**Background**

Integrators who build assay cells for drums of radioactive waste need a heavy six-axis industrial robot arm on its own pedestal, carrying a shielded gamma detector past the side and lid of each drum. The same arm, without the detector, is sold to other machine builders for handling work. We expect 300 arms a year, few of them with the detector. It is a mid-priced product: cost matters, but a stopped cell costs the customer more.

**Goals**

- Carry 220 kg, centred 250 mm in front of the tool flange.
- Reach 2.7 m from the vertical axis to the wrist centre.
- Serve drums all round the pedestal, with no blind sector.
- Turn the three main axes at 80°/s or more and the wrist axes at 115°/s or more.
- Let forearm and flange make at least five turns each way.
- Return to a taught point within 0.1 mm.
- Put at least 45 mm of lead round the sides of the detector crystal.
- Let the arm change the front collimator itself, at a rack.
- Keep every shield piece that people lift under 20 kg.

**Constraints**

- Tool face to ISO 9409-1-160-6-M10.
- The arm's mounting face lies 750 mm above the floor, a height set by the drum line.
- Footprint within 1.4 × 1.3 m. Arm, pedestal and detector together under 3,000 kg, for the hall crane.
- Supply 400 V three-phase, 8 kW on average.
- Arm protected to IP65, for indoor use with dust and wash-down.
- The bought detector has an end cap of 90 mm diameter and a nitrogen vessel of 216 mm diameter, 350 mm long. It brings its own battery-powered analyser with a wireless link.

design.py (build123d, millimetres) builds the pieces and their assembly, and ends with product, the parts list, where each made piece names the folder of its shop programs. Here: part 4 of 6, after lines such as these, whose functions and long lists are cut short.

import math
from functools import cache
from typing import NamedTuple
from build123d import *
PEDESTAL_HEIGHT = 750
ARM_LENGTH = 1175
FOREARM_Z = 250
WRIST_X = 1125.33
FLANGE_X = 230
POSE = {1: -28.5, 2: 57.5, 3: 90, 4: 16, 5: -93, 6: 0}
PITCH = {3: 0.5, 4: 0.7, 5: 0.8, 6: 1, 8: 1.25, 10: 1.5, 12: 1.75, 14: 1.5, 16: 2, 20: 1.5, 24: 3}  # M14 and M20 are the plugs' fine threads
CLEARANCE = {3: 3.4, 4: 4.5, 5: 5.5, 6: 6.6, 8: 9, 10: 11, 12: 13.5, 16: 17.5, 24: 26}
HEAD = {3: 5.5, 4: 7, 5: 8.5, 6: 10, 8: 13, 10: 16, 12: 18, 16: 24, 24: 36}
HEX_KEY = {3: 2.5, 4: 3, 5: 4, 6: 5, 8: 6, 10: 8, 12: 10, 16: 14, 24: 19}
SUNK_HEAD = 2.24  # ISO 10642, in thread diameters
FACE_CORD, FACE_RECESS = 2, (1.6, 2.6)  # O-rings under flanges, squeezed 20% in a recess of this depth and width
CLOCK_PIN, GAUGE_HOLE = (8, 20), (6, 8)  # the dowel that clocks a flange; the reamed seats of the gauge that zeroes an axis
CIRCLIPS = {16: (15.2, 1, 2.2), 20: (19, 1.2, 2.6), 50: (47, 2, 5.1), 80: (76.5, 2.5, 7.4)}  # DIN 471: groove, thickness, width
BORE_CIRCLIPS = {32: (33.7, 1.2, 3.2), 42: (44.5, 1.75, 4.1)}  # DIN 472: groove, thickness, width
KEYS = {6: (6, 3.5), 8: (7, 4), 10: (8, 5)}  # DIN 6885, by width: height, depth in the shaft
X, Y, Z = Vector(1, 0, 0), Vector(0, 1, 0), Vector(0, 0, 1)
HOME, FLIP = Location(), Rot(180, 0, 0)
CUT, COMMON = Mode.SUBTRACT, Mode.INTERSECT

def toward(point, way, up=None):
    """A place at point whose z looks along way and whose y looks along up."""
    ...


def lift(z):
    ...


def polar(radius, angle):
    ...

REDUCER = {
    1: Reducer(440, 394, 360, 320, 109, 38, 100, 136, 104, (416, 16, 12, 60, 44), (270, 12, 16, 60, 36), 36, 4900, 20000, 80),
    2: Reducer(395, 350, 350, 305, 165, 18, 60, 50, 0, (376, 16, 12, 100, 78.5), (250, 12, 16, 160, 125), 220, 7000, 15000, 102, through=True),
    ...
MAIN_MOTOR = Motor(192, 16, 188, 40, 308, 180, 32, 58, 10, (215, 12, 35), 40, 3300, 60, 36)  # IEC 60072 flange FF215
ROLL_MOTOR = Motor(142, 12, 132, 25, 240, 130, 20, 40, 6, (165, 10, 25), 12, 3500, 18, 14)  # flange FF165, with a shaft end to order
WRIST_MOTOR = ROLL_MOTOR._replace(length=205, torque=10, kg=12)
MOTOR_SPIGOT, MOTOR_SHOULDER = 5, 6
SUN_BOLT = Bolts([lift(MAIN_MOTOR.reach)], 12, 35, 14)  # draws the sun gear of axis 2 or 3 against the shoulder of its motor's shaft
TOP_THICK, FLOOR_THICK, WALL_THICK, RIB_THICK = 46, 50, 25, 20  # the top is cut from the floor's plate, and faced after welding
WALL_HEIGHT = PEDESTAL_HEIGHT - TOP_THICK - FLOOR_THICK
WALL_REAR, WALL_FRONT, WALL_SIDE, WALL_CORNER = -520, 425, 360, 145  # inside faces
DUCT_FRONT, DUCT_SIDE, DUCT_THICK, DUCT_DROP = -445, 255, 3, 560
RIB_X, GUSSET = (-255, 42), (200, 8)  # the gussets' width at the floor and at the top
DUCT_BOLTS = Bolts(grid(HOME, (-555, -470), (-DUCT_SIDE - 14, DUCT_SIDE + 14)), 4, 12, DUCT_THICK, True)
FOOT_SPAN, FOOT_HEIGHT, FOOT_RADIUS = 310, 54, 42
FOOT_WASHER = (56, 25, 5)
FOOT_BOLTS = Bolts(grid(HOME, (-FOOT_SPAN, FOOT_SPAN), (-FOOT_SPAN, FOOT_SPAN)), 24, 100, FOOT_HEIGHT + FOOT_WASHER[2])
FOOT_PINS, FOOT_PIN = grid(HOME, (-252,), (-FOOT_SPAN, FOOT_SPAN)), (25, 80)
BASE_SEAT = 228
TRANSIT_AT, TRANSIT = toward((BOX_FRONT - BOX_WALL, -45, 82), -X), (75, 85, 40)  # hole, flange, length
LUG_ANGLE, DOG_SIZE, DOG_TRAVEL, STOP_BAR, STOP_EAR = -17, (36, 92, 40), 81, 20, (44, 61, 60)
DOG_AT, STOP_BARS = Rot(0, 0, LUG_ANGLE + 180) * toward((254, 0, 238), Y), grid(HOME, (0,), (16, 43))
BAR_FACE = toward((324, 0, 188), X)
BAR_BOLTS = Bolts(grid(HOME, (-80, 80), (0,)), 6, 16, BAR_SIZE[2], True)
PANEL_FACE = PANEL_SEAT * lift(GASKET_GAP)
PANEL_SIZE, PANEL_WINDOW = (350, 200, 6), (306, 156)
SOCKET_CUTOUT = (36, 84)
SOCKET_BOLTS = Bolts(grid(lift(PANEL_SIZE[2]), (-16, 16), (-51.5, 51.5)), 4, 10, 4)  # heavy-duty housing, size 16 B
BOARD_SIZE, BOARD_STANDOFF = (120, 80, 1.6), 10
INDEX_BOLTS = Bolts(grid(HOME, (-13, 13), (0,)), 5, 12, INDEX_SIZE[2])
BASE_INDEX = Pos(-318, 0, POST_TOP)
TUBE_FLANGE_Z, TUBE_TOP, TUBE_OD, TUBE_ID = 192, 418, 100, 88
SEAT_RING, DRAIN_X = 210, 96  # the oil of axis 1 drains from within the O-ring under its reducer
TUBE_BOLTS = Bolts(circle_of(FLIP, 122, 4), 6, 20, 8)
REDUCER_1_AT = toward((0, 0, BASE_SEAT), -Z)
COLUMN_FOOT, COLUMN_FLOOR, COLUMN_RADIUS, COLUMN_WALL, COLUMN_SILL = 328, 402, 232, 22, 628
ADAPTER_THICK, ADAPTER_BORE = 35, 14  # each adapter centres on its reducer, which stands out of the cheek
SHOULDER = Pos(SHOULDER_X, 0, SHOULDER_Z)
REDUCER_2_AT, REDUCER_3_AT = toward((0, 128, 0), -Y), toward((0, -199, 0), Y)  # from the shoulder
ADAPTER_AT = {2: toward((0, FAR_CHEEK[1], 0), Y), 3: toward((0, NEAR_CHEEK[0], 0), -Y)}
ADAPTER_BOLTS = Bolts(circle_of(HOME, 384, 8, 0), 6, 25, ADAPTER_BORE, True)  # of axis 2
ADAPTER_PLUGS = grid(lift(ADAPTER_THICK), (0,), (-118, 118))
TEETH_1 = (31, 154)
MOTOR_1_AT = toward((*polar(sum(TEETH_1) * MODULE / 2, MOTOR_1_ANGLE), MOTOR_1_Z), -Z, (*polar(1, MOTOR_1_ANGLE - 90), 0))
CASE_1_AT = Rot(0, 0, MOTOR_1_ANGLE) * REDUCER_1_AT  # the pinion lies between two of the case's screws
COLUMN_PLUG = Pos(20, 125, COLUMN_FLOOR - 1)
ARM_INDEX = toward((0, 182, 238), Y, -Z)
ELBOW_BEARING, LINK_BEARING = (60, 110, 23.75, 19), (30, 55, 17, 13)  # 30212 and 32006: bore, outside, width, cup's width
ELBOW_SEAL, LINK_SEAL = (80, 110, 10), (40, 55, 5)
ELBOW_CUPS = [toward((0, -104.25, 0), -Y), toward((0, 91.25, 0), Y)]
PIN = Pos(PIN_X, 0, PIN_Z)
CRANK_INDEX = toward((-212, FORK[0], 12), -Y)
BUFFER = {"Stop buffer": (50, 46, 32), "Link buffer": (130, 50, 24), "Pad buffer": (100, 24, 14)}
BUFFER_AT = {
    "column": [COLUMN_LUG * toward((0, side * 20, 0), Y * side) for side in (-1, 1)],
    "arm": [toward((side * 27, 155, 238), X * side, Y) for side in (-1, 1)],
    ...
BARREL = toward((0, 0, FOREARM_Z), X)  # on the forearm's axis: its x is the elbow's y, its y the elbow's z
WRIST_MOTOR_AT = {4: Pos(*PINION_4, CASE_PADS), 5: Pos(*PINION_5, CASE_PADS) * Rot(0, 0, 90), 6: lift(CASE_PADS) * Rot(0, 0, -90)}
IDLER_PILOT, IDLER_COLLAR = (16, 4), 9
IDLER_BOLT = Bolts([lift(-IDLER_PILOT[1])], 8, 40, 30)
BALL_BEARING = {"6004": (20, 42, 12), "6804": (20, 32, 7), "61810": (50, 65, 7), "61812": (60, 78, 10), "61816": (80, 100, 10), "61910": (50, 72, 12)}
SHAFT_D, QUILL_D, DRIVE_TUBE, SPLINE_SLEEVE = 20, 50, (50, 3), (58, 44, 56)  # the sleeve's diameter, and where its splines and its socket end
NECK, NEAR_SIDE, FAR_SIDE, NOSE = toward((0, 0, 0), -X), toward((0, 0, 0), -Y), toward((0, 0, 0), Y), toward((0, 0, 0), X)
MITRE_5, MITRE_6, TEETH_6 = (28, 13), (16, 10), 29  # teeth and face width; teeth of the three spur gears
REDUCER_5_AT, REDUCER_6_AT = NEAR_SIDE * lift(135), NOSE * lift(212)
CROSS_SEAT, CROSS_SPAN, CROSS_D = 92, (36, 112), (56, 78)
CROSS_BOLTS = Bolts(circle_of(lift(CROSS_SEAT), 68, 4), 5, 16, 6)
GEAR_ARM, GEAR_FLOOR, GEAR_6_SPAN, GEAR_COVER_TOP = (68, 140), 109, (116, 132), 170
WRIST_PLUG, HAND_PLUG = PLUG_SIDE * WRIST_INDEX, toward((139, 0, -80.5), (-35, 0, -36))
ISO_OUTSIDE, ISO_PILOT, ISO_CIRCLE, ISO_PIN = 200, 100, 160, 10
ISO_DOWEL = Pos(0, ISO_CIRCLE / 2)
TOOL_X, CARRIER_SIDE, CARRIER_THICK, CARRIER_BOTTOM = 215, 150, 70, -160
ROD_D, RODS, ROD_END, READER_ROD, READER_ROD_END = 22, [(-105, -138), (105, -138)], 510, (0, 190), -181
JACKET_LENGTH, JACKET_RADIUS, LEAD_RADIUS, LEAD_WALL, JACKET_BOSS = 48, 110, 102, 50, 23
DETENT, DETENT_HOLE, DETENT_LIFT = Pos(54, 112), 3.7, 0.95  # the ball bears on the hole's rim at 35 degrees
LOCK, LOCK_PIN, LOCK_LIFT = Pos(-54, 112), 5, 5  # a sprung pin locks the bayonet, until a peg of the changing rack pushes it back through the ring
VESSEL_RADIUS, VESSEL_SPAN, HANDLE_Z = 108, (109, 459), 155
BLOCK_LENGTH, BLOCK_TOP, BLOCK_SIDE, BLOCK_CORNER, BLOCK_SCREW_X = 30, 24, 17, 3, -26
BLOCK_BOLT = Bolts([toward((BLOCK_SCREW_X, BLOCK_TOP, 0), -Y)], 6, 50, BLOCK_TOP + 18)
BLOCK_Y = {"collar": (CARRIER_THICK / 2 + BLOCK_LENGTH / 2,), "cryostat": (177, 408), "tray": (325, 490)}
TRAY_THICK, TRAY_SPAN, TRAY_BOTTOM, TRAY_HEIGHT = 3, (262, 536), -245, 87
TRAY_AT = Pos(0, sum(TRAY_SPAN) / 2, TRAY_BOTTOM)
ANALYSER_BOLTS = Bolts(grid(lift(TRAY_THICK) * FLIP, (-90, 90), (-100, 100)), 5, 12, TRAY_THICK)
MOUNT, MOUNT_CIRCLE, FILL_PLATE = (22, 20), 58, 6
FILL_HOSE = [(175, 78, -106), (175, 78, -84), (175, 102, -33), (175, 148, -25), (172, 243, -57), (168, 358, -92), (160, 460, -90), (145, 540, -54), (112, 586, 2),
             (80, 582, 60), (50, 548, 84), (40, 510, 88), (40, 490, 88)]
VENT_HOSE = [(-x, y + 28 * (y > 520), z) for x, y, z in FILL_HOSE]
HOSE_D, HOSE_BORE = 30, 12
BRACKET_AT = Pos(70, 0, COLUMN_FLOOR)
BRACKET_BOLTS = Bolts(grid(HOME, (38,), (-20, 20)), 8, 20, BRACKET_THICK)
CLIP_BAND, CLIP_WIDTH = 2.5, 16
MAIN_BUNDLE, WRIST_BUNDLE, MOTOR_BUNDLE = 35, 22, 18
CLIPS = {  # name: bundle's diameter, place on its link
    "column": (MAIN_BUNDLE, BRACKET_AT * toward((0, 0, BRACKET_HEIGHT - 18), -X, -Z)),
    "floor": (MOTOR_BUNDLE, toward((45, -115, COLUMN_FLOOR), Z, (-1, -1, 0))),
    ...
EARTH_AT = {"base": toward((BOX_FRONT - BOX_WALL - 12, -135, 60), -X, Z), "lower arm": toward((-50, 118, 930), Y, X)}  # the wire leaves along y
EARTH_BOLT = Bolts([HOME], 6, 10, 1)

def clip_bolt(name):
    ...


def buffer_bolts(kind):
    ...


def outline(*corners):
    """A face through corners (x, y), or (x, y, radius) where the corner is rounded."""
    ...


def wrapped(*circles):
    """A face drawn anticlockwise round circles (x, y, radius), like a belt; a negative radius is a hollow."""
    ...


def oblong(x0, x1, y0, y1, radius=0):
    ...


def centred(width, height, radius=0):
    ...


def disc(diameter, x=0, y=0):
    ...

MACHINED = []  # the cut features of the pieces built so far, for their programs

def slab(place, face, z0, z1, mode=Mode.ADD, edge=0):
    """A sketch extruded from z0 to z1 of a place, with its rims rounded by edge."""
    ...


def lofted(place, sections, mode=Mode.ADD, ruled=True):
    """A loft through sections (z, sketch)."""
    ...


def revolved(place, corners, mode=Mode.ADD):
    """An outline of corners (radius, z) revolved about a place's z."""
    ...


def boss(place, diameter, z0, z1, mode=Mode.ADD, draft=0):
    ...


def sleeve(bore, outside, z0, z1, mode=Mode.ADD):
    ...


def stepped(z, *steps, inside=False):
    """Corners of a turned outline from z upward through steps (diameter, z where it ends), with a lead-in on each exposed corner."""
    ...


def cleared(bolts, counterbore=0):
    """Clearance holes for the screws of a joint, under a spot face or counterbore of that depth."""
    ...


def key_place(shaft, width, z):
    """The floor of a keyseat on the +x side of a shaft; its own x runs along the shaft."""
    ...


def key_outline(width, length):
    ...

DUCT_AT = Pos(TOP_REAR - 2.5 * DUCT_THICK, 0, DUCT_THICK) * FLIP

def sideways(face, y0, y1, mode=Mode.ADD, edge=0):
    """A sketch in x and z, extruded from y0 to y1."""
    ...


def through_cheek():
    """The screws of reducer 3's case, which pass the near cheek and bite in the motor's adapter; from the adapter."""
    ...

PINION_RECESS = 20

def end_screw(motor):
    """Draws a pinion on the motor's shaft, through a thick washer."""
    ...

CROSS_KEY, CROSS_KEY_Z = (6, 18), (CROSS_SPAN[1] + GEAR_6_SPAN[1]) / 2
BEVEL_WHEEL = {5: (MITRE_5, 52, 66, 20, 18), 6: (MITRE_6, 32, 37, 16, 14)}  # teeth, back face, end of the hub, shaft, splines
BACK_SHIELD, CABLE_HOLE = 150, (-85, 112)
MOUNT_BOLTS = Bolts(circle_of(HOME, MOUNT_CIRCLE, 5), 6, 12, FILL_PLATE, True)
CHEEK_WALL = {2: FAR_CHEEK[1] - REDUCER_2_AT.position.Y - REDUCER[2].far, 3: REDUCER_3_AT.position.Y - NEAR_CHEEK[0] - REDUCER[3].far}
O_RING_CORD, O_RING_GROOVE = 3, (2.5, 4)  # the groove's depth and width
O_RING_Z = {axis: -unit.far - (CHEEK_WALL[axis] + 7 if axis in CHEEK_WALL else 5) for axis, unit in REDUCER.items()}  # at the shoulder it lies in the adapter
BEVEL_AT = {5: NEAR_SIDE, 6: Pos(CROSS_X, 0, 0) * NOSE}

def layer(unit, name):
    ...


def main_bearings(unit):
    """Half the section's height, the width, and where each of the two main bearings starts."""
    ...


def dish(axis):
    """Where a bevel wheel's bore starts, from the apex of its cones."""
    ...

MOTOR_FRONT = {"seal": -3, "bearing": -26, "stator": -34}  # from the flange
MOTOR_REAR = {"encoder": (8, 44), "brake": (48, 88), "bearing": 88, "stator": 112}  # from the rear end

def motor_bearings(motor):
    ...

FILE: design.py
def make_motor_encoder(motor):
    with BuildPart() as encoder:
        sleeve(10.2, 58, *(z - motor.length for z in MOTOR_REAR["encoder"]))
    return encoder.part


# ================================================================ bought: standard parts
LOCKNUTS = {"FU05": (25, 1.5, 38, 8.2), "FU12": (60, 2, 80, 13)}  # thread, pitch, outside, width; turned from the end with a pronged tube


def bearing_part(bore, outside, width, part):
    """A ring of a ball bearing, or the cage with its balls."""
    rim, pitch, ball = 0.32 * (outside - bore), (bore + outside) / 4, min(0.28 * (outside - bore), 0.85 * width)
    with BuildPart() as ring:
        if part != "cage":
            sleeve(*{"inner ring": (bore, bore + rim), "outer ring": (outside - rim, outside)}[part], 0, width)
        with Locations(lift(width / 2)):
            Torus(pitch, ball / 2 - 0.01 * (part == "cage"), mode=Mode.ADD if part == "cage" else CUT)
    return ring.part


def make_ball_bearing(size, part):
    return bearing_part(*BALL_BEARING[size], part)


def make_taper_bearing(size, outer):
    """The cup's back is z = 0; the cone carries the rollers."""
    bore, outside, width, cup = size
    small = outside / 2 - 0.19 * (outside - bore) - 0.5
    large = small + cup * math.tan(math.radians(15))
    rib = bore / 2 + 0.2 * (outside - bore)
    with BuildPart() as ring:
        revolved(HOME, [(small, 0), (outside / 2, 0, 1), (outside / 2, cup), (large, cup)] if outer else
                 [(bore / 2, 0.5), (small + 0.05, 0.5), (large - 0.08, cup), (rib, width - 1), (rib, width), (bore / 2, width, 1)])
    return ring.part


def make_shaft_seal(bore, outside, width):
    """The open side, toward the oil, is +z."""
    section = [(0.93, 0), (1, 0.1), (1, 0.9), (0.93, 1), (0.72, 1), (0.72, 0.28), (0.4, 0.28), (0.36, 0.95), (0.23, 0.95), (0, 0.72), (0.2, 0.28), (0.22, 0)]
    with BuildPart() as seal:
        revolved(HOME, [(bore / 2 + across * (outside - bore) / 2, along * width) for across, along in section])
    return seal.part


def make_o_ring(bore, cord):
    with BuildPart() as ring:
        Torus((bore + cord) / 2, cord / 2)
    return ring.part


def hex_socket(top, across, depth):
    slab(HOME, outline(*[polar(across / math.sqrt(3), 60 * k) for k in range(6)]), top - depth, top, CUT)


def shank(m, length):
    tip = min(0.6, m / 10)
    return [(0, -length), (m / 2 - tip, -length), (m / 2, tip - length)]


def make_cap_screw(m, length):
    with BuildPart() as screw:
        revolved(HOME, [*shank(m, length), (m / 2, 0), (HEAD[m] / 2, 0), (HEAD[m] / 2, 0.9 * m), (HEAD[m] / 2 - 0.1 * m, m), (0, m)])
        hex_socket(m, HEX_KEY[m], 0.55 * m)
    return screw.part


def make_countersunk_screw(m, length):
    with BuildPart() as screw:
        revolved(HOME, [*shank(m, length), (m / 2, (1 - SUNK_HEAD) * m / 2), (SUNK_HEAD * m / 2, 0), (0, 0)])
        hex_socket(0, 0.63 * m, 0.4 * m)
    return screw.part


def make_set_screw(m, length):
    with BuildPart() as screw:
        revolved(HOME, [*shank(m, length), (m / 2, 0), (0, 0)])
        hex_socket(0, m / 2, 0.39 * length)
    return screw.part


def make_washer_m24():
    outside, bore, thick = FOOT_WASHER
    with BuildPart() as washer:
        sleeve(bore, outside, 0, thick)
    return washer.part


def make_dowel(d, length):
    with BuildPart() as dowel:
        Cylinder(d / 2, length, align=(Align.CENTER, Align.CENTER, Align.MIN))
        chamfer(dowel.edges().filter_by(GeomType.CIRCLE), d / 10)
    return dowel.part


def make_key(width, length):
    with BuildPart() as key:
        slab(HOME, key_outline(width, length), 0, KEYS[width][0])
    return key.part


def make_circlip(shaft):
    floor, thick, wide = CIRCLIPS[shaft]
    with BuildPart() as ring:
        with BuildSketch():
            with Locations((0, 0.2 * wide)):
                Circle(floor / 2 + 0.8 * wide)
            with Locations(*[polar(floor / 2 + 0.6 * wide, -90 + side * 180 * wide / floor) for side in (-1, 1)]):
                Circle(0.7 * wide)
                Circle(0.3 * wide, mode=CUT)
            Circle(floor / 2, mode=CUT)
            Rectangle(1.6 * wide, floor, align=(Align.CENTER, Align.MAX), mode=CUT)
        extrude(amount=thick)
    return ring.part


def make_bore_circlip(bore):
    floor, thick, wide = BORE_CIRCLIPS[bore]
    with BuildPart() as ring:
        with BuildSketch():
            Circle(floor / 2)
            with Locations((0, -0.2 * wide)):
                Circle(floor / 2 - 0.8 * wide, mode=CUT)
            with Locations(*[polar(floor / 2 - 0.8 * wide, -90 + side * 26) for side in (-1, 1)]):
                Circle(0.7 * wide)
                Circle(0.35 * wide, mode=CUT)
            Rectangle(2.8 * wide, floor, align=(Align.CENTER, Align.MAX), mode=CUT)
        extrude(amount=thick)
    return ring.part


def make_locknut(size):
    thread, _, outside, width = LOCKNUTS[size]
    with BuildPart() as nut:
        with BuildSketch():
            Circle(outside / 2)
            Circle(thread / 2, mode=CUT)
            with PolarLocations(outside / 2, 4):
                Rectangle(width * 0.55, width * 0.7, mode=CUT)
        extrude(amount=width)
    return nut.part


def make_oil_plug():
    with BuildPart() as plug:
        revolved(HOME, [*shank(20, 14), (10, 0), (12.5, 0), (12.5, 3.5), (12, 4), (0, 4)])
        hex_socket(4, 10, 7.5)
    return plug.part


def make_buffer(kind):
    length, width, height = BUFFER[kind]
    with BuildPart() as pad:
        lofted(HOME, [(0, centred(length, width, 3)), (height - 6, centred(length, width, 3)), (height, centred(length - 4, width - 4, 3))])
        cleared(buffer_bolts(kind), height)
    return pad.part


def make_cable_clamp(d):
    with BuildPart() as clamp:
        sideways(disc(d + 2 * CLIP_BAND, 0, d / 2 + CLIP_BAND), -CLIP_WIDTH / 2, CLIP_WIDTH / 2)
        slab(HOME, outline((0, -CLIP_WIDTH / 2), (0, CLIP_WIDTH / 2), (-d / 2 - 17, CLIP_WIDTH / 2, 6), (-d / 2 - 17, -CLIP_WIDTH / 2, 6)), 0, CLIP_BAND)
        sideways(disc(d, 0, d / 2 + CLIP_BAND), -CLIP_WIDTH, CLIP_WIDTH, CUT)
        boss(Pos(-d / 2 - 9, 0), CLEARANCE[6], 0, CLIP_BAND, CUT)
    return clamp.part


def make_cable_transit():
    hole, flange, length = TRANSIT
    with BuildPart() as transit:
        revolved(HOME, [(MAIN_BUNDLE / 2, 4 - length), *stepped(4 - length, (hole, 0), (flange, 4)), (MAIN_BUNDLE / 2, 4)])
    return transit.part


SOCKET_DEPTH = 22


def make_cabinet_socket():
    """A bulkhead housing of size 16 B with its insert; the flange lies on z = 0."""
    width, length = SOCKET_CUTOUT
    with BuildPart() as socket:
        slab(HOME, centred(45, 114, 5), 0, SOCKET_BOLTS.grip)
        slab(HOME, centred(43, 93, 5), 0, 29)
        slab(HOME, centred(width - 1, length - 1, 2), -SOCKET_DEPTH, 0)
        slab(HOME, centred(width - 1, length - 1, 2), 12, 29, CUT)
        cleared(SOCKET_BOLTS.at(lift(-PANEL_SIZE[2])))
    return socket.part


def make_standoff():
    with BuildPart() as standoff:
        slab(HOME, outline(*[polar(5.5 / math.sqrt(3), 60 * k) for k in range(6)]), 0, BOARD_STANDOFF)
        revolved(HOME, [*shank(3, 6), (1.5, 0), (0, 0)])
        boss(HOME, 3, 4, BOARD_STANDOFF, CUT)
    return standoff.part


PLUNGER_BALL = 4.5


def make_ball_plunger():
    with BuildPart() as body:
        revolved(HOME, [*shank(8, 16), (4, -0.6), (3.4, 0), (2.22, 0), (2.22, -0.3), (2.3, -0.3), (2.3, -10), (0, -10)])
        slab(HOME, centred(10, 1.2), -16, -14.5, CUT)
    return body.part


def make_plunger_ball():
    with BuildPart() as ball:
        with Locations((0, 0, DETENT_LIFT - PLUNGER_BALL / 2)):
            Sphere(PLUNGER_BALL / 2)
    return ball.part


def make_lock_plunger():
    with BuildPart() as body:
        revolved(HOME, [*shank(12, 28), (6, -0.6), (5.4, 0), (0, 0)])
        boss(HOME, LOCK_PIN + 0.06, -6, 0, CUT)
        boss(HOME, 8.2, -9 - LOCK_LIFT, -6, CUT)
        slab(HOME, centred(14, 2), -28, -25.5, CUT)
    return body.part


def make_lock_pin():
    with BuildPart() as pin:
        revolved(HOME, [(0, -9), *stepped(-9, (8, -6), (LOCK_PIN, LOCK_LIFT - 0.4)), (0, LOCK_LIFT - 0.4)])
    return pin.part


# ================================================================ bought: the spectrometer
END_PLATE, STRAP_WIDTH, STRAP_Y = 6, 46, (136, 390)
CRADLE_Z = RODS[0][1] + BLOCK_TOP
PORT_LENGTH, BARB_LENGTH = 25, 16
ANALYSER_SIZE = (220, 250, 72)
LEAD_X = {"reader": -54, "supply": -24, "signal": 0, "bias": 24}
ANALYSER_SOCKETS = {use: Pos(x, 90, ANALYSER_SIZE[2] + 8) for use, x in LEAD_X.items()}
DETECTOR_SOCKETS = {use: toward((x, 489, 10), -Z) for use, x in LEAD_X.items() if use != "reader"}
SHV_PLUG, SHV_CONTACT = (15, 36), 8
READER_SIZE = (52, 74, 42)
READER_SOCKET = toward((-READER_SIZE[0] / 2 - 6, 0, READER_SIZE[2] / 2), -X)


def make_lead_ring():
    with BuildPart() as ring:
        sleeve(2 * (LEAD_RADIUS - LEAD_WALL), 2 * LEAD_RADIUS - 0.2, 0, JACKET_LENGTH)
    return ring.part


def make_lead_collimator():
    bore, pilot = LEAD_RADIUS - LEAD_WALL - 12, LEAD_RADIUS - LEAD_WALL - 0.6
    with BuildPart() as cone:
        revolved(HOME, [(bore, -4), (pilot, -4), (pilot, 0), (LEAD_RADIUS - 0.1, 0), (LEAD_RADIUS - 0.1, JACKET_LENGTH), (bore + JACKET_LENGTH - 8, JACKET_LENGTH), (bore, 8)])
    return cone.part


def make_cryostat_vessel():
    """End cap, neck, back shield and nitrogen vessel."""
    front, rear = VESSEL_SPAN
    with BuildPart() as vessel:
        revolved(FAR_SIDE, [(0, -176), (45, -176, 4), (45, -27), (BACK_SHIELD / 2, -27), (BACK_SHIELD / 2, 23), (18, 23), (18, 58), (60, 58, 4), (60, front), (VESSEL_RADIUS, front, 8),
                            (VESSEL_RADIUS, rear, 8), (0, rear)])
    return vessel.part


def make_cryostat_collar():
    """It bears on the carrier, which keeps the end cap 5 mm from the collimator."""
    with BuildPart() as collar:
        sideways(wrapped((0, 0, VESSEL_RADIUS + 3), (0, 118, 30)), CARRIER_THICK / 2, VESSEL_SPAN[0] - END_PLATE, edge=3)
        boss(FAR_SIDE, 120, 0, VESSEL_SPAN[0], CUT)
    return collar.part


def make_cryostat_frame():
    front, rear = VESSEL_SPAN
    plate = wrapped((88, CRADLE_Z + 8, 8), (0, 0, VESSEL_RADIUS + 2), (0, HANDLE_Z, 17), (0, 0, VESSEL_RADIUS + 2), (-88, CRADLE_Z + 8, 8))
    with BuildPart() as frame:
        for y in (front - END_PLATE, rear):
            sideways(plate, y, y + END_PLATE)
        sideways(disc(120), front - END_PLATE, front, CUT)
        sideways(disc(20, 0, HANDLE_Z), front - END_PLATE, rear + END_PLATE, CUT)
        for side, hose in ((1, FILL_HOSE), (-1, VENT_HOSE)):
            sideways(oblong(side * 81 - 15, side * 81 + 15, CRADLE_Z, CRADLE_Z + 16), front, rear)
            hose_tail(toward(hose[-1], Y), PORT_LENGTH)
        slab(DETECTOR_SOCKETS["signal"], oblong(-38, 38, -25, 12, 3), -58, -8)  # preamplifier
        for socket in DETECTOR_SOCKETS.values():
            boss(socket, 14, -10, 0)
        boss(DETECTOR_SOCKETS["bias"], SHV_CONTACT, -7, 0, CUT)
        for seat in cradle_bolts().seats:
            boss(seat, BLOCK_BOLT.m, -BLOCK_BOLT.thread, 0, CUT)
    return frame.part


def rod_blocks(use):
    return [toward((x, y, z), -Y * x) for x, z in RODS for y in BLOCK_Y[use]]


def cradle_bolts():
    return BLOCK_BOLT._replace(seats=[block * BLOCK_BOLT.seats[0] for block in rod_blocks("cryostat")])


def hose_tail(place, length):
    boss(place, 24, -length, 0)
    root, crest = HOSE_BORE / 2 + 0.3, HOSE_BORE / 2 + 1
    revolved(place, [(0, 0), (root, 0), (root, 4), (crest, 4), (root, 10), (crest, 10), (HOSE_BORE / 2, BARB_LENGTH), (0, BARB_LENGTH)])
    boss(place, 8, -length, BARB_LENGTH, CUT)


def make_cryostat_handle():
    with BuildPart() as handle:
        boss(lift(HANDLE_Z) * FAR_SIDE, 20, VESSEL_SPAN[0] - END_PLATE, VESSEL_SPAN[1] + 50)
    return handle.part


def make_cryostat_grip():
    with BuildPart() as grip:
        revolved(HOME, [(10, 0), (19, 0, 2), (19, 7, 2), (13, 12, 10), (21, 58, 150), (13, 104, 10), (16, 110, 2), (16, 115), (10, 115)])
    return grip.part


def make_cryostat_knob():
    with BuildPart() as knob:
        revolved(HOME, [(10, 0), (13, 0), (13, 42, 4), (16, 45), (16, 50, 2), (0, 50), (0, 44), (10, 44)])
    return knob.part


def make_cryostat_strap():
    with BuildPart() as strap:
        sleeve(2 * VESSEL_RADIUS, 2 * VESSEL_RADIUS + 3, 0, STRAP_WIDTH)
    return strap.part


COUPLING_TOP = FILL_HOSE[0][2] - CARRIER_BOTTOM - MOUNT[1] - FILL_PLATE


def make_nitrogen_coupling():
    with BuildPart() as coupling:
        hose_tail(lift(COUPLING_TOP), COUPLING_TOP)
        slab(HOME, outline(*[polar(17, 60 * k) for k in range(6)]), 0, 12)
        revolved(HOME, [(0, -76), (7, -76), (9, -72), (9, -25), (10, -24), (10, 0), (0, 0)])
        boss(HOME, 8, -76, COUPLING_TOP, CUT)
    return coupling.part


def make_coupling_nut():
    with BuildPart() as nut:
        with BuildSketch():
            RegularPolygon(15, 6, major_radius=False)
            Circle(10, mode=CUT)
        extrude(amount=16)
    return nut.part


def make_hose(points):
    with BuildPart() as hose:
        with BuildSketch(Plane(points[0])):
            Circle(HOSE_D / 2)
            Circle(HOSE_BORE / 2, mode=CUT)
        sweep(path=Wire([Edge.make_line(*points[:2]), Edge.make_spline(points[1:-1], tangents=[Z, -Y], scale=False), Edge.make_line(*points[-2:])]))
    return hose.part


def make_analyser():
    with BuildPart() as box:
        slab(HOME, centred(*ANALYSER_SIZE[:2], 6), 0, ANALYSER_SIZE[2], edge=2)
        for socket in ANALYSER_SOCKETS.values():
            boss(socket, 14, -10, 0)
        boss(ANALYSER_SOCKETS["bias"], SHV_CONTACT, -7, 0, CUT)
        for seat in ANALYSER_BOLTS.at(lift(-TRAY_THICK)).seats:
            boss(seat, ANALYSER_BOLTS.m, -ANALYSER_BOLTS.thread, 0, CUT)
    return box.part


def make_shv_plug():
    """The sprung outer contact, which grips in the socket, the bayonet sleeve and the crimped neck."""
    d, length = SHV_PLUG
    with BuildPart() as plug:
        revolved(HOME, [(0, -6), *stepped(-6, (SHV_CONTACT, 0), (d, 18), (9, length)), (0, length)])
    return plug.part


def make_code_reader():
    """Its side lies on z = 0, and its window looks along +x."""
    deep, high, wide = READER_SIZE
    with BuildPart() as reader:
        slab(HOME, outline((-deep / 2, -high / 2, 3), (deep / 2 - 12, -high / 2, 3), (deep / 2, 14 - high / 2, 3), (deep / 2, high / 2, 3), (10 - deep / 2, high / 2, 3), (-deep / 2, high / 2 - 12, 3)), 0, wide, edge=2)
        slab(toward((deep / 2, 8, wide / 2), X), centred(44, 30, 4), -1.5, 0, CUT)
        boss(READER_SOCKET, 10, -8, 0)
        boss(HOME, BLOCK_BOLT.m, 0, BLOCK_BOLT.thread, CUT)
    return reader.part


def make_rubber_mount():
    with BuildPart() as mount:
        revolved(HOME, [*shank(6, 10), (3, 0), (MOUNT[0] / 2, 0), (MOUNT[0] / 2, MOUNT[1]), (0, MOUNT[1])])
        boss(lift(MOUNT[1]), 6, -MOUNT_BOLTS.thread, 0, CUT)
    return mount.part


BASE = lift(PEDESTAL_HEIGHT)
COLUMN = BASE * Rot(0, 0, POSE[1])
PIVOT = COLUMN * SHOULDER
ARM, CRANK = PIVOT * Rot(0, POSE[2], 0), PIVOT * Rot(0, POSE[3], 0)
LINK = CRANK * PIN * Rot(0, POSE[2] - POSE[3], 0)
ELBOW = ARM * lift(ARM_LENGTH) * Rot(0, POSE[3] - POSE[2], 0)
GEARBOX = ELBOW * BARREL
FOREARM = GEARBOX * Rot(0, 0, POSE[4])
WRIST = ELBOW * lift(FOREARM_Z) * Rot(POSE[4], 0, 0) * Pos(WRIST_X, 0, 0)
HAND = WRIST * Rot(0, POSE[5], 0)
FLANGE = HAND * Pos(FLANGE_X, 0, 0) * Rot(POSE[6], 0, 0) * NOSE
TOOL = FLANGE * NOSE.inverse() * Pos(TOOL_X, 0, 0)
PANEL = BASE * PANEL_FACE
MOTOR_AT = {1: COLUMN * MOTOR_1_AT, **{axis: PIVOT * ADAPTER_AT[axis] * lift(ADAPTER_THICK) * Rot(0, 180, 0) for axis in (2, 3)},
            **{axis: GEARBOX * place for axis, place in WRIST_MOTOR_AT.items()}}
MOTORS = {"Main motor": MAIN_MOTOR, "Roll motor": ROLL_MOTOR, "Wrist motor": WRIST_MOTOR}
MOTOR_OF = {1: "Main motor", 2: "Main motor", 3: "Main motor", 4: "Roll motor", 5: "Wrist motor", 6: "Wrist motor"}
LINKS = {1: ("base", "column"), 2: ("column", "lower arm"), 3: ("column", "crank"), 4: ("elbow", "forearm"), 5: ("forearm", "hand"), 6: ("hand", "tool")}
# The wrist's drives pass through the axes before them, so these shafts make the sum of two turns.
# Each has two hinges in line, one on either side of its bearings' cages, and the first takes the share of the joint named here;
# and its cages turn at their own speed
PASSES = {"idler 5": "axis 4", "rotor 5": "idler 5 cage", "first cross shaft": "axis 5", "rotor 6": "first cross shaft cage"}
SEALED_BEARINGS = ("6804", "61910")  # they keep the grease of elbow and wrist out of the forearm
CLIP_ON = {**dict.fromkeys(("column", "floor", "near", "far"), ("column", COLUMN)), "hub": ("lower arm", ARM), "arm": ("lower arm", ARM), "elbow": ("elbow", ELBOW)}
EARTH_ON = {"base": BASE * EARTH_AT["base"], "lower arm": ARM * EARTH_AT["lower arm"]}
READER_BLOCK, READER_TILT = toward((0, -137, READER_ROD[1]), -Y, X), 35
READER_AT = toward((READER_BLOCK * BLOCK_BOLT.seats[0]).position, X) * Rot(0, 0, 180 + READER_TILT)
ANALYSER_AT = TRAY_AT * lift(TRAY_THICK)
BIAS_PLUGS = {"SHV plug-1": "Analyser-1", "SHV plug-2": "Cryostat frame-1"}

# ================================================================ parts list
RED, WHITE, GREY, SLATE = "#d80a0a paint", "#e6e9ec paint", "#b4bac0 paint", "#4d5258 paint"
IRON, ALLOY, S235, C45, CRMO, GEAR_STEEL = "ductile iron", "aluminium A356", "mild steel S235", "steel C45", "alloy steel 42CrMo4", "case-hardening steel 16MnCr5"
AL6061, AL5052, STAINLESS, BEARING_STEEL, EPDM = "aluminium 6061-T6", "aluminium 5052-H32", "stainless steel 304", "bearing steel 100Cr6", "rubber EPDM"
MADE = [
    (S235, WHITE, "Pedestal top, Pedestal floor, Pedestal side, Pedestal front, Pedestal corner, Pedestal rear, Pedestal rib, Pedestal gusset, Duct cover"),
    (S235, RED, "Connector plate, Harness bracket, Wrist side cover"),
    (S235, "zinc steel", "Base pad, Index plate, Accessory plate, Seal plate"),
    (S235, "blackened steel", "Wrist index plate"),
    (S235, "bright steel", "Axis 5 drive tube, Spline sleeve"),
    (CRMO, "blackened steel", "Stop dog, Stop bar"),
    (IRON, RED, "Base, Column, Axis 2 motor adapter, Axis 3 motor adapter, Lower arm, Crank, Link, Forearm, Wrist body, Tilting housing, Wrist side plate"),
    (ALLOY, RED, "Elbow housing, Gear case, Wrist gear cover"),
    (ALLOY, SLATE, "Shield jacket"),
    (CRMO, "bright steel", "Link pin, Link sleeve, Elbow pin, Elbow sleeve, Idler pin, Axis 5 quill, Axis 1 pinion washer, Wrist pinion washer"),
    (C45, "bright steel", "Cable tube, Axis 6 drive shaft, Shaft coupling, Spline coupling, Pinion holder, Cross shaft holder, Tool flange"),
    (GEAR_STEEL, "hardened steel", "Axis 1 pinion, Wrist pinion, Axis 4 wheel, Axis 5 wheel, Axis 4 idler, Axis 5 idler, Wrist spur gear, Wrist idler, "
     "Axis 5 bevel pinion, Axis 5 bevel wheel, Axis 6 bevel pinion, Axis 6 bevel wheel, Cross shaft"),
    (AL6061, RED, "Elbow cap"),
    (AL6061, SLATE, "Tool adapter, Tool carrier"),
    (AL6061, "aluminium", "Bayonet ring, Coupling beam, Rod block"),
    (AL5052, SLATE, "Analyser tray"),
    (STAINLESS, "stainless steel", "Guide rod, Tie rod, Reader rod, Bayonet plate, Bayonet stud, Coupling plate, Lead keeper, Pinion shim, Cross shaft shim"),
    (EPDM, "black rubber", "Connector gasket"),
    ("FR4", "green solder mask", "Encoder board"),
]
PIECES = {name: {"folder": name.lower().replace(" ", "_"), "material": material, "finish": finish} for material, finish, names in MADE for name in names.split(", ")}
PLACES, BODIES, JOINS, JOINTS, STOPS, COUPLES, ORDER, DRIVEN_BY = {}, {"base": []}, [], [], [], [], [], {}
CLAMPS, EARTHS, HOUSINGS, VOLUMES, FEATURES, UNIT_GRAMS = {}, {}, {}, {}, {}, {}


def xyz(vector):
    return [round(value, 6) for value in vector]


def way(place, direction=Z):
    return (place * Pos(direction)).position - place.position


def buy(name, what, material=None, finish=None, grams=None, **more):
    PIECES[name] = {"bought": what, **{key: value for key, value in (("material", material), ("finish", finish), ("grams", grams)) if value}, **more}
    return name


def thread(place, d, length, male=False, pitch=None):
    return {"male": male, "d": d, "pitch": pitch or PITCH[d], "from": xyz(place.position), "to": xyz((place * lift(-length)).position)}


def threads(bolts):
    return [thread(seat, bolts.m, bolts.thread) for seat in bolts.seats]


def fit(name, body, *places):
    """Copies of a piece on a body; gives their names."""
    there = PLACES.setdefault(name, [])
    names = [f"{name}-{len(there) + k + 1}" for k in range(len(places))]
    there += places
    BODIES.setdefault(body, []).extend(names)
    return names


def copies(name, piece):
    VOLUMES[name], FEATURES[name] = piece.volume, MACHINED.copy()
    MACHINED.clear()
    return [place * piece for place in PLACES[name]]


def share_masses():
    """Spreads the catalogue mass of each motor and reducer over its parts."""
    for what, grams in UNIT_GRAMS.items():
        parts = [name for name, entry in PIECES.items() if entry.get("bought") == what]
        volume = sum(VOLUMES[name] * len(PLACES[name]) for name in parts) / len(PLACES[parts[0]])
        for name in parts:
            PIECES[name]["grams"] = round(grams * VOLUMES[name] / volume)


def cage_body(*rings):
    # A cage rides with its outer ring
    return next((f"{body} cage" for body in rings if body in PASSES), rings[0])


def hinge(name, on, moves, place, **more):
    if name in PASSES:
        hinge(cage_body(name), on, cage_body(name), place)
        on = cage_body(name)
    JOINTS.append({"name": name, "type": "hinge", "on": on, "moves": moves, "at": xyz(place.position), "axis": xyz(way(place)), **more})


def joint_axis(name):
    return next(Vector(joint["axis"]) for joint in JOINTS if joint["name"] == name)


class Gear(NamedTuple):
    """A gear as it sits on the shaft whose body and joint share a name."""
    shaft: str
    place: Location
    teeth: int
    copy: str = ""


def contact(place, other):
    """The angle at which a gear meets its mate, and the way that its teeth move there."""
    spot = (place.inverse() * other * lift(1)).position
    return math.degrees(math.atan2(spot.Y, spot.X)), way(place, Vector(-spot.Y, spot.X, 0))


def meshed(place, teeth, mate):
    """A place turned until its gear shows a space to each tooth of the mate."""
    (here, mine), (there, theirs) = contact(place, mate.place), contact(mate.place, place)
    phase = here + math.copysign(1, mine.dot(theirs)) * (0.5 - there * mate.teeth / 360) * 360 / teeth
    return place * Rot(0, 0, phase % (360 / teeth))


def geared(follower, driver):
    mine, theirs = contact(follower.place, driver.place)[1], contact(driver.place, follower.place)[1]
    for follows, drive in [(follower.shaft, driver.shaft)] + [(cage_body(shaft), joint) for shaft, joint in PASSES.items() if shaft == follower.shaft]:
        rolled = mine.dot(theirs) * joint_axis(follows).dot(way(follower.place)) * joint_axis(drive).dot(way(driver.place))
        sense = joint_axis(follows).dot(joint_axis(drive)) if drive == "axis 5" else rolled  # axis 5 carries the idler round its mate
        COUPLES.append({"follows": follows, "drive": drive, "ratio": math.copysign(driver.teeth / follower.teeth, sense), "between": [follower.copy, driver.copy]})

class Bench:
    """A sub-assembly. What is put comes along the z of a place, from travel away, or by the further moves given in the same place."""

    def __init__(self, name=None):
        self.name, self.steps = name, [] if name else ORDER

    def put(self, names, place=None, travel=0, *further):
        if isinstance(names, Bench):
            ORDER.append({"group": names.name, "steps": names.steps})
            names = ["@" + names.name]
        moves = {"path": [xyz(way(place, move)) for move in (Z * travel, *further)]} if further else {"from": xyz(way(place, Z * travel).normalized()), "travel": abs(travel)} if travel else {}
        self.steps.append({"put": names, **moves})
        return names

    def add(self, name, body, place, travel=0, *further):
        return self.put(fit(name, body, place), place, travel, *further)[0]

    def add_all(self, name, body, places, travel, *further):
        return self.put(fit(name, body, *places), places[0], travel, *further)

    def screw(self, bolts, body, finish="blackened steel", singly=False):
        size = f"M{bolts.m}x{bolts.length}"
        name = ("painted " * (finish == RED) + "countersunk " * bolts.sunk + "screw ").capitalize() + size
        buy(name, f"{'ISO10642' if bolts.sunk else 'ISO4762'} {size}", finish="zinc steel" if bolts.sunk and finish != RED else finish)
        for heads in [[head] for head in bolts.heads] if singly else [bolts.heads]:
            self.add_all(name, body, heads, bolts.length + 2)

    def lock(self, m, length, body, place):
        return self.add(buy(f"Set screw M{m}x{length}", f"ISO4026 M{m}x{length}", finish="blackened steel"), body, place, length + 4)

    def dowel(self, d, length, body, places, into):
        for pin in self.add_all(buy(f"Dowel {d}x{length}", f"ISO2338 {d}x{length}"), body, places, 2 * length):
            JOINS.append([pin, into, "press"])

    def clock(self, body, mouth, into):
        """A dowel that stands half out of its hole."""
        self.dowel(*CLOCK_PIN, body, [mouth * lift(-CLOCK_PIN[1] / 2)], into)

    def key(self, shaft, width, length, z, body, place):
        height = KEYS[width][0]
        name = buy(f"Key {width}x{length}", f"parallel key DIN6885 A {width} x {height} x {length}, steel C45", C45, "bright steel", round(width * height * length * 0.0074, 1))
        return self.add(name, body, place * key_place(shaft, width, z), height)

    def circlip(self, shaft, body, place, on):
        floor, thick, wide = CIRCLIPS[shaft]
        name = buy(f"Circlip {shaft}", f"shaft circlip DIN 471 {shaft} x {thick}", "spring steel", "blackened spring steel", round(floor * thick * wide * 0.023, 1))
        JOINS.append([self.add(name, body, place, 50), on, "snap"])

    def bore_circlip(self, bore, body, place, into):
        floor, thick, wide = BORE_CIRCLIPS[bore]
        name = buy(f"Bore circlip {bore}", f"bore circlip DIN 472 {bore} x {thick}", "spring steel", "blackened spring steel", round(floor * thick * wide * 0.017, 1))
        JOINS.append([self.add(name, body, place, 15), into, "snap"])

    def seal(self, size, body, place, into, travel=30):
        bore, outside, width = size
        name = buy(f"Shaft seal {bore}x{outside}x{width}", f"rotary shaft seal {bore} x {outside} x {width}, type A, nbr", "rubber", "black rubber", round((outside**2 - bore**2) * width * 0.0017))
        JOINS.append([self.add(name, body, place, -travel), into, "press"])

    def o_ring(self, bore, body, face):
        self.add(buy(f"O-ring {bore}x{FACE_CORD}", f"ORING {bore}x{FACE_CORD}"), body, face * lift(-FACE_RECESS[0] / 2), 20)

    def bearing(self, size, outer, inner, place, travel, into=None):
        """A ball bearing, with the bodies of its two rings and the piece that it is pressed into; gives the inner ring."""
        bore, outside, width = BALL_BEARING[size]
        rings, code = [], size + "-2RS" * (size in SEALED_BEARINGS) + " C3"
        for part, body, share in (("outer ring", outer, 0.0021), ("inner ring", inner, 0.0014), ("cage", cage_body(outer, inner), 0.0008)):
            grams = round((outside**2 - bore**2) * width * share)
            rings += fit(buy(f"Bearing {size} {part}", f"deep groove ball bearing {code}, {bore} x {outside} x {width}", BEARING_STEEL, "ground steel", grams), body, place)
        self.put(rings, place, travel)
        if into:
            JOINS.append([rings[0], into, "press"])
        return rings[1]

    def taper(self, code, size, grams, outer, inner, place, into):
        what = f"single-row tapered roller bearing {code} J2, {size[0]} x {size[1]} x {size[2]}"
        rings = [fit(buy(f"Bearing {code} {ring} ring", what, BEARING_STEEL, "ground steel", mass), body, place)[0] for ring, body, mass in zip(("outer", "inner"), (outer, inner), grams)]
        self.put(rings, place, 45)
        JOINS.append([rings[0], into, "press"])

    def plug(self, body, places, finish="#d8c21e paint"):
        name = buy("Oil plug" if "paint" in finish else "Wrist oil plug", "screw plug DIN908 M20x1.5, steel, hexagon socket 10", S235, finish, 42, threads=[thread(HOME, 20, 14, True)])
        self.add_all(name, body, places, 16)

    def buffers(self, kind, body, frame, where):
        buy(kind, "polyurethane buffer {} x {} x {} on a steel plate".format(*BUFFER[kind]), "polyurethane", "#55595e plastic", round(math.prod(BUFFER[kind]) * 0.002))
        for place in BUFFER_AT[where]:
            self.add(kind, body, frame * place, 10)
            self.screw(buffer_bolts(kind).at(frame * place), body)

    def clamp(self, where):
        (d, place), (body, frame) = CLIPS[where], CLIP_ON[where]
        CLAMPS[where] = self.add(buy(f"Cable clamp {d}", f"rubber-lined cable clamp {d} mm, M6", "zinc steel", "black rubber", d), body, frame * place, 10)
        self.screw(clip_bolt(where).at(frame), body)

    def earth(self, body):
        size = f"M{EARTH_BOLT.m}x{EARTH_BOLT.length}"
        EARTHS[body] = self.add(buy(f"Earth screw {size}", f"ISO4762 {size}", finish="zinc steel"), body, EARTH_BOLT.at(EARTH_ON[body]).heads[0], EARTH_BOLT.length + 2)


def press(*pairs):
    # Dowels, keys and lip seals are drawn at their nominal size, without the oversize that holds them
    JOINS.extend([*pair, "press"] for pair in pairs)


def spigot_ring(bench, axis, body, case_at):
    bore = round(REDUCER[axis].spigot - 2 * O_RING_GROOVE[0])
    bench.add(buy(f"O-ring {bore}x{O_RING_CORD}", f"ORING {bore}x{O_RING_CORD}"), body, case_at * lift(O_RING_Z[axis]), -REDUCER[axis].length - 120)


def reducer(bench, axis, case_at, hub_at, input_at):
    """Starts a bench with a reducer; gives the input."""
    unit, (case, hub), shaft = REDUCER[axis], LINKS[axis][::-1 if axis == 1 else 1], f"input {axis}"
    what = f"{'hollow ' * bool(unit.hollow)}two-stage cycloidal reducer {unit.ratio}:1, {unit.torque} N m, with lip seal and angular contact main bearings for {unit.moment} N m of tilt"
    (back, front), seats = layer(unit, "disc"), [case_at * lift(z) for z in main_bearings(unit)[2]]

    def part(name, body, places, finish="ground steel", **more):
        return fit(buy(f"Reducer {axis} {name}", what, "hardened steel", finish, **more), body, *places)

    in_case, in_hub = ({"threads": threads(unit.case_bolts)}, {}) if unit.through else ({}, {"threads": threads(unit.hub_bolts)})
    sun, carrier = part("input", shaft, [input_at]), part("carrier", hub, [hub_at], **in_hub)
    built_in = [] if axis in CHEEK_WALL else sun  # at the shoulder the sun gear comes loose, and goes in on the motor's shaft
    bench.put(part("case", case, [case_at], GREY, **in_case) + carrier + built_in + part("disc", hub, [hub_at * lift(z) for z in (back, 2 * back - front - 0.5)])
              + part("bearing outer ring", case, seats) + part("bearing cage", case, seats) + part("bearing inner ring", hub, seats))
    UNIT_GRAMS[what] = 1000 * unit.kg
    if axis not in CHEEK_WALL:
        spigot_ring(bench, axis, case, case_at)
    hinge(shaft, case, shaft, input_at * lift(-unit.length))
    sense = round(way(input_at).dot(joint_axis(f"axis {axis}")))
    COUPLES.append({"follows": shaft, "drive": f"axis {axis}", "ratio": sense * unit.ratio, "between": sun + carrier, "unit": True})
    return sun[0]


def motor(axis, rotor_at):
    """A bench with the motor of an axis on it."""
    name, body, shaft, place, bench = MOTOR_OF[axis], "column" if axis < 4 else "elbow", f"input {axis}" if axis in CHEEK_WALL else f"rotor {axis}", MOTOR_AT[axis], Bench(f"motor {axis}")
    unit = MOTORS[name]
    what = f"brushless AC servo motor 400 V, {unit.torque} N m, {unit.rpm} rpm, with oil seal, 24 V spring brake {unit.brake} N m and multi-turn absolute encoder"

    def part(word, on, places, material="steel", finish="bright steel", **more):
        return fit(buy(f"{name} {word}", what, material, finish, **more), on, *places)

    housing, stator = part("housing", body, [place], "aluminium", SLATE), part("stator", body, [place], "electrical steel and copper", "copper")
    rotor, seats = part("rotor", shaft, [rotor_at], threads=threads(end_screw(unit))), [place * lift(z) for z in motor_bearings(unit)]
    bench.put(housing + stator + rotor + part("brake", body, [place]) + part("encoder", body, [place], finish="black plastic")
              + part("shaft seal", body, [place * lift(MOTOR_FRONT["seal"])], "rubber FKM", "black rubber")
              + part("bearing outer ring", body, seats) + part("bearing cage", cage_body(body, shaft), seats) + part("bearing inner ring", shaft, seats))
    DRIVEN_BY[axis], HOUSINGS[axis], UNIT_GRAMS[what] = stator + rotor, housing[0], 1000 * unit.kg
    if axis not in CHEEK_WALL:  # rotor 6 runs in its motor on the elbow
        hinge(shaft, "forearm" if axis == 6 else body, shaft, rotor_at * lift(MOTOR_FRONT["bearing"]))
    return bench


def mount(bench, drive, axis, travel):
    unit, body, seat = MOTORS[MOTOR_OF[axis]], "column" if axis < 4 else "elbow", MOTOR_AT[axis] * FLIP
    bench.o_ring(unit.spigot, body, seat)
    bench.put(drive, seat, travel)
    bench.screw(unit.bolts.at(seat), body)


def pinion_motor(bench, axis, pinion, teeth, mate):
    """Fits a pinion to a motor, and the motor to its seat, in mesh with a gear."""
    unit, shaft, place = MOTORS[MOTOR_OF[axis]], f"rotor {axis}", meshed(MOTOR_AT[axis], teeth, mate)
    drive, bolts = motor(axis, place), end_screw(unit).at(place)
    geared(Gear(shaft, place, teeth, drive.add(pinion, shaft, place * lift(MOTOR_SHOULDER), unit.reach)), mate)
    drive.add(f"{pinion} washer", shaft, bolts.heads[0], PINION_RECESS)
    drive.screw(bolts, shaft)
    mount(bench, drive, axis, 110)


def idler(bench, name, shaft, body, pin_at, teeth, mate):
    """An idler on its bearing and pin, in mesh with a gear."""
    place, gear = meshed(pin_at * lift(IDLER_COLLAR), teeth, mate), Bench(shaft)
    pin, wheel = bench.add("Idler pin", body, pin_at, 12), gear.add(name, shaft, place)
    bench.screw(IDLER_BOLT.at(pin_at), body)
    gear.bearing("6004", shaft, body, place, 20, wheel)
    gear.bore_circlip(BALL_BEARING["6004"][1], shaft, place * lift(BALL_BEARING["6004"][2]), wheel)
    bench.put(gear, place, 40)
    bench.circlip(SHAFT_D, body, place * lift(BALL_BEARING["6004"][2]), pin)
    hinge(shaft, body, shaft, place)
    geared(Gear(shaft, place, teeth, wheel), mate)
    return Gear(shaft, place, teeth, wheel)


# ================================================================ assembly, from the floor out
# The cap screws are class 12.9. Every screw and plug but the earth screws goes in with medium thread lock, which also seals the threads that open into a gear room.
# The flat joints of the gear case and the wrist's gear cover take flange sealant, as does the lower arm's seat, whose screws come through the oil.
# Axes 1 to 3 run in oil, elbow and wrist in grease.
def weld_pedestal(robot):
    foot = FLOOR_THICK - PEDESTAL_HEIGHT
    middle, outside = foot + WALL_HEIGHT / 2, WALL_SIDE + WALL_THICK
    corners = [toward((WALL_FRONT - WALL_CORNER / 2, side * (WALL_SIDE - WALL_CORNER / 2), middle), (1, side, 0)) for side in (-1, 1)]
    plates = {"Pedestal side": [toward((0, y, foot), -Y) for y in (-WALL_SIDE, outside)], "Pedestal front": [toward((WALL_FRONT, 0, middle), X)],
              "Pedestal rear": [toward((WALL_REAR + WALL_THICK, 0, middle), -X)], "Pedestal corner": corners,
              "Pedestal rib": [toward((x, side * outside, middle), Y * side) for x in RIB_X for side in (-1, 1)],
              "Pedestal gusset": [corner * toward((RIB_THICK / 2, -WALL_HEIGHT / 2, 0), -X, Y) * Pos(WALL_THICK, 0) for corner in corners]}
    floor = robot.add("Pedestal floor", "base", HOME)
    walls = [robot.put(fit(name, "base", BASE * place), HOME, WALL_HEIGHT)[0] for name, places in plates.items() for place in places]
    top = robot.add("Pedestal top", "base", BASE * lift(-TOP_THICK), 20)
    JOINS.extend([wall, plate, "weld"] for wall in walls for plate in (floor, top))
    sides, rear, slanted, ribs, gussets = walls[:2], walls[3], walls[4:6], walls[6:10], walls[10:]
    JOINS.extend([plate, side, "weld"] for plate, side in zip(ribs + [rear, rear] + gussets, 3 * sides + slanted))  # the corners' open seams are welded too
    robot.put(fit("Duct cover", "base", BASE * DUCT_AT), HOME, DUCT_DROP)
    robot.screw(DUCT_BOLTS.at(BASE), "base")


def stop_dog(bench, base):
    place = BASE * DOG_AT
    dog = bench.put(fit("Stop dog", "stop dog", place), BASE, 120)[0]
    press(*[(bar, base) for bar in bench.add_all("Stop bar", "base", [place * bar for bar in STOP_BARS], -330)])
    JOINTS.append({"name": "stop dog", "type": "slide", "on": "base", "moves": "stop dog", "at": xyz((place * STOP_BARS[1]).position), "axis": xyz(way(place)), "range": [-DOG_TRAVEL, DOG_TRAVEL]})
    STOPS.extend({"joint": "stop dog", "at": side * DOG_TRAVEL, "between": [dog, base]} for side in (-1, 1))


def build_turntable(robot):
    """Axis 1, which is bolted together from below before it goes on the pedestal."""
    bench, drive, unit, sun_at = Bench("turntable"), Bench("reducer 1"), REDUCER[1], COLUMN * CASE_1_AT
    column = bench.add("Column", "column", COLUMN)
    centre = Gear("input 1", sun_at, TEETH_1[1], reducer(drive, 1, sun_at, BASE * REDUCER_1_AT, sun_at))
    bench.put(drive, BASE, -60)
    bench.screw(unit.case_bolts.at(sun_at), "column")
    bench.buffers("Stop buffer", "column", COLUMN, "column")
    foot = Bench("base")
    base = foot.add("Base", "base", BASE)
    foot.o_ring(SEAT_RING, "base", BASE * lift(BASE_SEAT))
    foot.clock("base", BASE * REDUCER_1_AT * unit.hub_pin * FLIP, base)
    stop_dog(foot, base)
    bench.put(foot, BASE, -130)
    bench.screw(unit.hub_bolts.at(BASE * REDUCER_1_AT), "base")
    bench.seal((TUBE_OD, 120, 12), "column", COLUMN * lift(COLUMN_FLOOR - 1) * FLIP, column)
    bench.o_ring(TUBE_OD, "base", BASE * lift(TUBE_FLANGE_Z) * FLIP)
    bench.add("Cable tube", "base", BASE * lift(TUBE_FLANGE_Z), -TUBE_TOP)
    bench.screw(TUBE_BOLTS.at(BASE * lift(TUBE_FLANGE_Z)), "base")
    robot.put(bench, BASE, 50)
    robot.dowel(*FOOT_PIN, "base", [BASE * pin * lift(FOOT_HEIGHT - FOOT_PIN[1]) for pin in FOOT_PINS], base)
    washer = buy("Washer M24", "hardened washer 25 x 56 x 5", C45, "blackened steel", 77)
    screw = buy("Screw M24x100", "socket cap screw M24 x 100, class 12.9", CRMO, "blackened steel", 490, threads=[thread(HOME, 24, FOOT_BOLTS.length, True)])
    for head in FOOT_BOLTS.at(BASE).heads:
        robot.add(washer, "base", head * lift(-FOOT_WASHER[2]), 10)
        robot.add(screw, "base", head, FOOT_BOLTS.length + 2)
    for name, place, bolts in (("Base pad", BAR_FACE, BAR_BOLTS), ("Index plate", BASE_INDEX, INDEX_BOLTS)):
        robot.add(name, "base", BASE * place, 10)
        robot.screw(bolts.at(BASE * place), "base")
    robot.plug("base", [BASE * BAR_FACE])
    robot.plug("column", [COLUMN * COLUMN_PLUG])
    robot.add("Harness bracket", "column", COLUMN * BRACKET_AT, 10)
    robot.screw(BRACKET_BOLTS.at(COLUMN * BRACKET_AT), "column")
    pinion_motor(robot, 1, "Axis 1 pinion", TEETH_1[0], centre)


def close_cheek(robot, axis, reducer_at, bolts, finish):
    face = PIVOT * ADAPTER_AT[axis]
    spigot_ring(robot, axis, "column", PIVOT * reducer_at)
    robot.add(f"Axis {axis} motor adapter", "column", face, 50)
    robot.screw(bolts.at(face), "column", finish)


def build_shoulder(robot):
    """Axes 3 and 2: each reducer is lowered between the cheeks and pushed outward into its bore. All their screws are driven from the far side."""
    crank, arm = Bench("crank"), Bench("lower arm")
    crank.clock("crank", CRANK * REDUCER_3_AT * REDUCER[3].hub_pin * FLIP, crank.add("Crank", "crank", CRANK))
    crank.buffers("Pad buffer", "crank", CRANK, "crank")
    crank.add("Index plate", "crank", CRANK * CRANK_INDEX, 10)
    crank.screw(INDEX_BOLTS.at(CRANK * CRANK_INDEX), "crank")
    casting = arm.add("Lower arm", "lower arm", ARM)
    arm.buffers("Stop buffer", "lower arm", ARM, "arm")
    arm.buffers("Pad buffer", "lower arm", ARM, "arm pad")
    arm.clock("lower arm", ARM * REDUCER_2_AT * REDUCER[2].hub_pin * FLIP, casting)
    arm.add("Index plate", "lower arm", ARM * ARM_INDEX, 10)
    arm.screw(INDEX_BOLTS.at(ARM * ARM_INDEX), "lower arm")
    for cup in ELBOW_CUPS:
        arm.taper("30212", ELBOW_BEARING, (290, 590), "lower arm", "elbow", ELBOW * cup, casting)
        arm.seal(ELBOW_SEAL, "lower arm", ELBOW * cup * lift(ELBOW_BEARING[2] + 2 + ELBOW_SEAL[2]) * FLIP, casting)
    for axis, place, frame, link in ((3, REDUCER_3_AT, CRANK, crank), (2, REDUCER_2_AT, ARM, arm)):
        unit, drive, face = REDUCER[axis], Bench(f"reducer {axis}"), PIVOT * ADAPTER_AT[axis]
        sun = reducer(drive, axis, PIVOT * place, frame * place, PIVOT * place)
        robot.put(drive, PIVOT * place, 135, Y * 450)
        if unit.through:
            robot.screw(unit.case_bolts.at(PIVOT * place), "column")
        else:
            close_cheek(robot, axis, place, through_cheek(), "blackened steel")
        robot.put(link, frame * place, 12 if unit.through else 30, way(place.inverse(), Z) * 450)
        robot.screw(unit.hub_bolts.at(frame * place), LINKS[axis][1], "blackened steel" if unit.through else RED)
        if unit.through:
            close_cheek(robot, axis, place, ADAPTER_BOLTS, RED)
        servo = motor(axis, MOTOR_AT[axis])
        servo.put([sun], MOTOR_AT[axis], MAIN_MOTOR.reach)
        servo.screw(SUN_BOLT.at(MOTOR_AT[axis]), f"input {axis}")
        mount(robot, servo, axis, 110)
        robot.plug("column", [face * plug for plug in ADAPTER_PLUGS])


def build_hand():
    """The tilting housing with axis 6; gives its bench, the housing, the inner ring of its far bearing and its last bevel wheel."""
    bench, drive = Bench("hand"), Bench("reducer 6")
    housing = bench.add("Tilting housing", "hand", HAND)
    wheel = bevel_input(drive, 6, HAND, REDUCER_6_AT, FLANGE * lift(REDUCER_6_AT.position.X - FLANGE_X))
    bench.put(drive, HAND * NOSE, 60)
    bench.screw(REDUCER[6].case_bolts.at(HAND * REDUCER_6_AT), "hand")
    plate = Bench("flange")
    flange = plate.add("Tool flange", "tool", FLANGE)
    plate.clock("tool", FLANGE * lift(REDUCER_6_AT.position.X - FLANGE_X) * REDUCER[6].hub_pin * FLIP, flange)
    plate.dowel(ISO_PIN, 20, "tool", [FLANGE * ISO_DOWEL * lift(-10)], flange)
    bench.put(plate, FLANGE, 15)
    bench.screw(REDUCER[6].hub_bolts.at(FLANGE * lift(REDUCER_6_AT.position.X - FLANGE_X)), "tool")
    support = bench.bearing("61816", "hand", "forearm", HAND * FAR_SIDE * lift(GEAR_ARM[0] + 12), -30, housing)
    bench.seal((80, 100, 10), "hand", HAND * FAR_SIDE * lift(GEAR_ARM[0] + 1), housing)
    plug = buy("Grease plug", "screw plug DIN906 M14x1.5, steel, hexagon socket 7", S235, "blackened steel", 9, threads=[thread(HOME, 14, 10, True)])
    bench.add(plug, "hand", HAND * HAND_PLUG * lift(-0.5), 14)
    return bench, housing, support, wheel


def bevel_input(bench, axis, frame, place, hub_at):
    """A wrist reducer with the bevel wheel on its input shaft."""
    (teeth, _), _, end, bore, _ = BEVEL_WHEEL[axis]
    shaft, apex = f"input {axis}", frame * BEVEL_AT[axis]
    sun = reducer(bench, axis, frame * place, hub_at, frame * place)
    wheel = bench.add(f"Axis {axis} bevel wheel", shaft, apex, -end)
    bench.circlip(bore, shaft, apex * lift(dish(axis)) * FLIP, sun)
    return Gear(shaft, apex, teeth, wheel)


def cross_shaft(bench, shaft, body, seat, place):
    """A cross shaft in its holder, with its spur gear; gives both of its gears."""
    cartridge = Bench(shaft)
    bevel = cartridge.add("Cross shaft", shaft, place)
    press((cartridge.bearing("6004", body, shaft, seat * lift(CROSS_SPAN[0]), 105), bevel))
    cartridge.add("Cross shaft holder", body, seat, 105)
    press((cartridge.bearing("6004", body, shaft, seat * lift(CROSS_SPAN[1] - BALL_BEARING["6004"][2]), 40), bevel))
    cartridge.key(SHAFT_D, *CROSS_KEY, CROSS_KEY_Z, shaft, place)
    bench.add("Cross shaft shim", body, seat * lift(CROSS_SEAT), 60)
    bench.put(cartridge, seat, 130)
    bench.screw(CROSS_BOLTS.at(seat), body)
    spur_at = place * lift(GEAR_6_SPAN[1]) * FLIP
    spur = bench.add("Wrist spur gear", shaft, spur_at, -30)
    bench.circlip(SHAFT_D, shaft, spur_at * FLIP, bevel)
    hinge(shaft, body, shaft, place * lift(CROSS_SPAN[0]))
    return Gear(shaft, place, MITRE_6[0], bevel), Gear(shaft, spur_at, TEETH_6, spur)
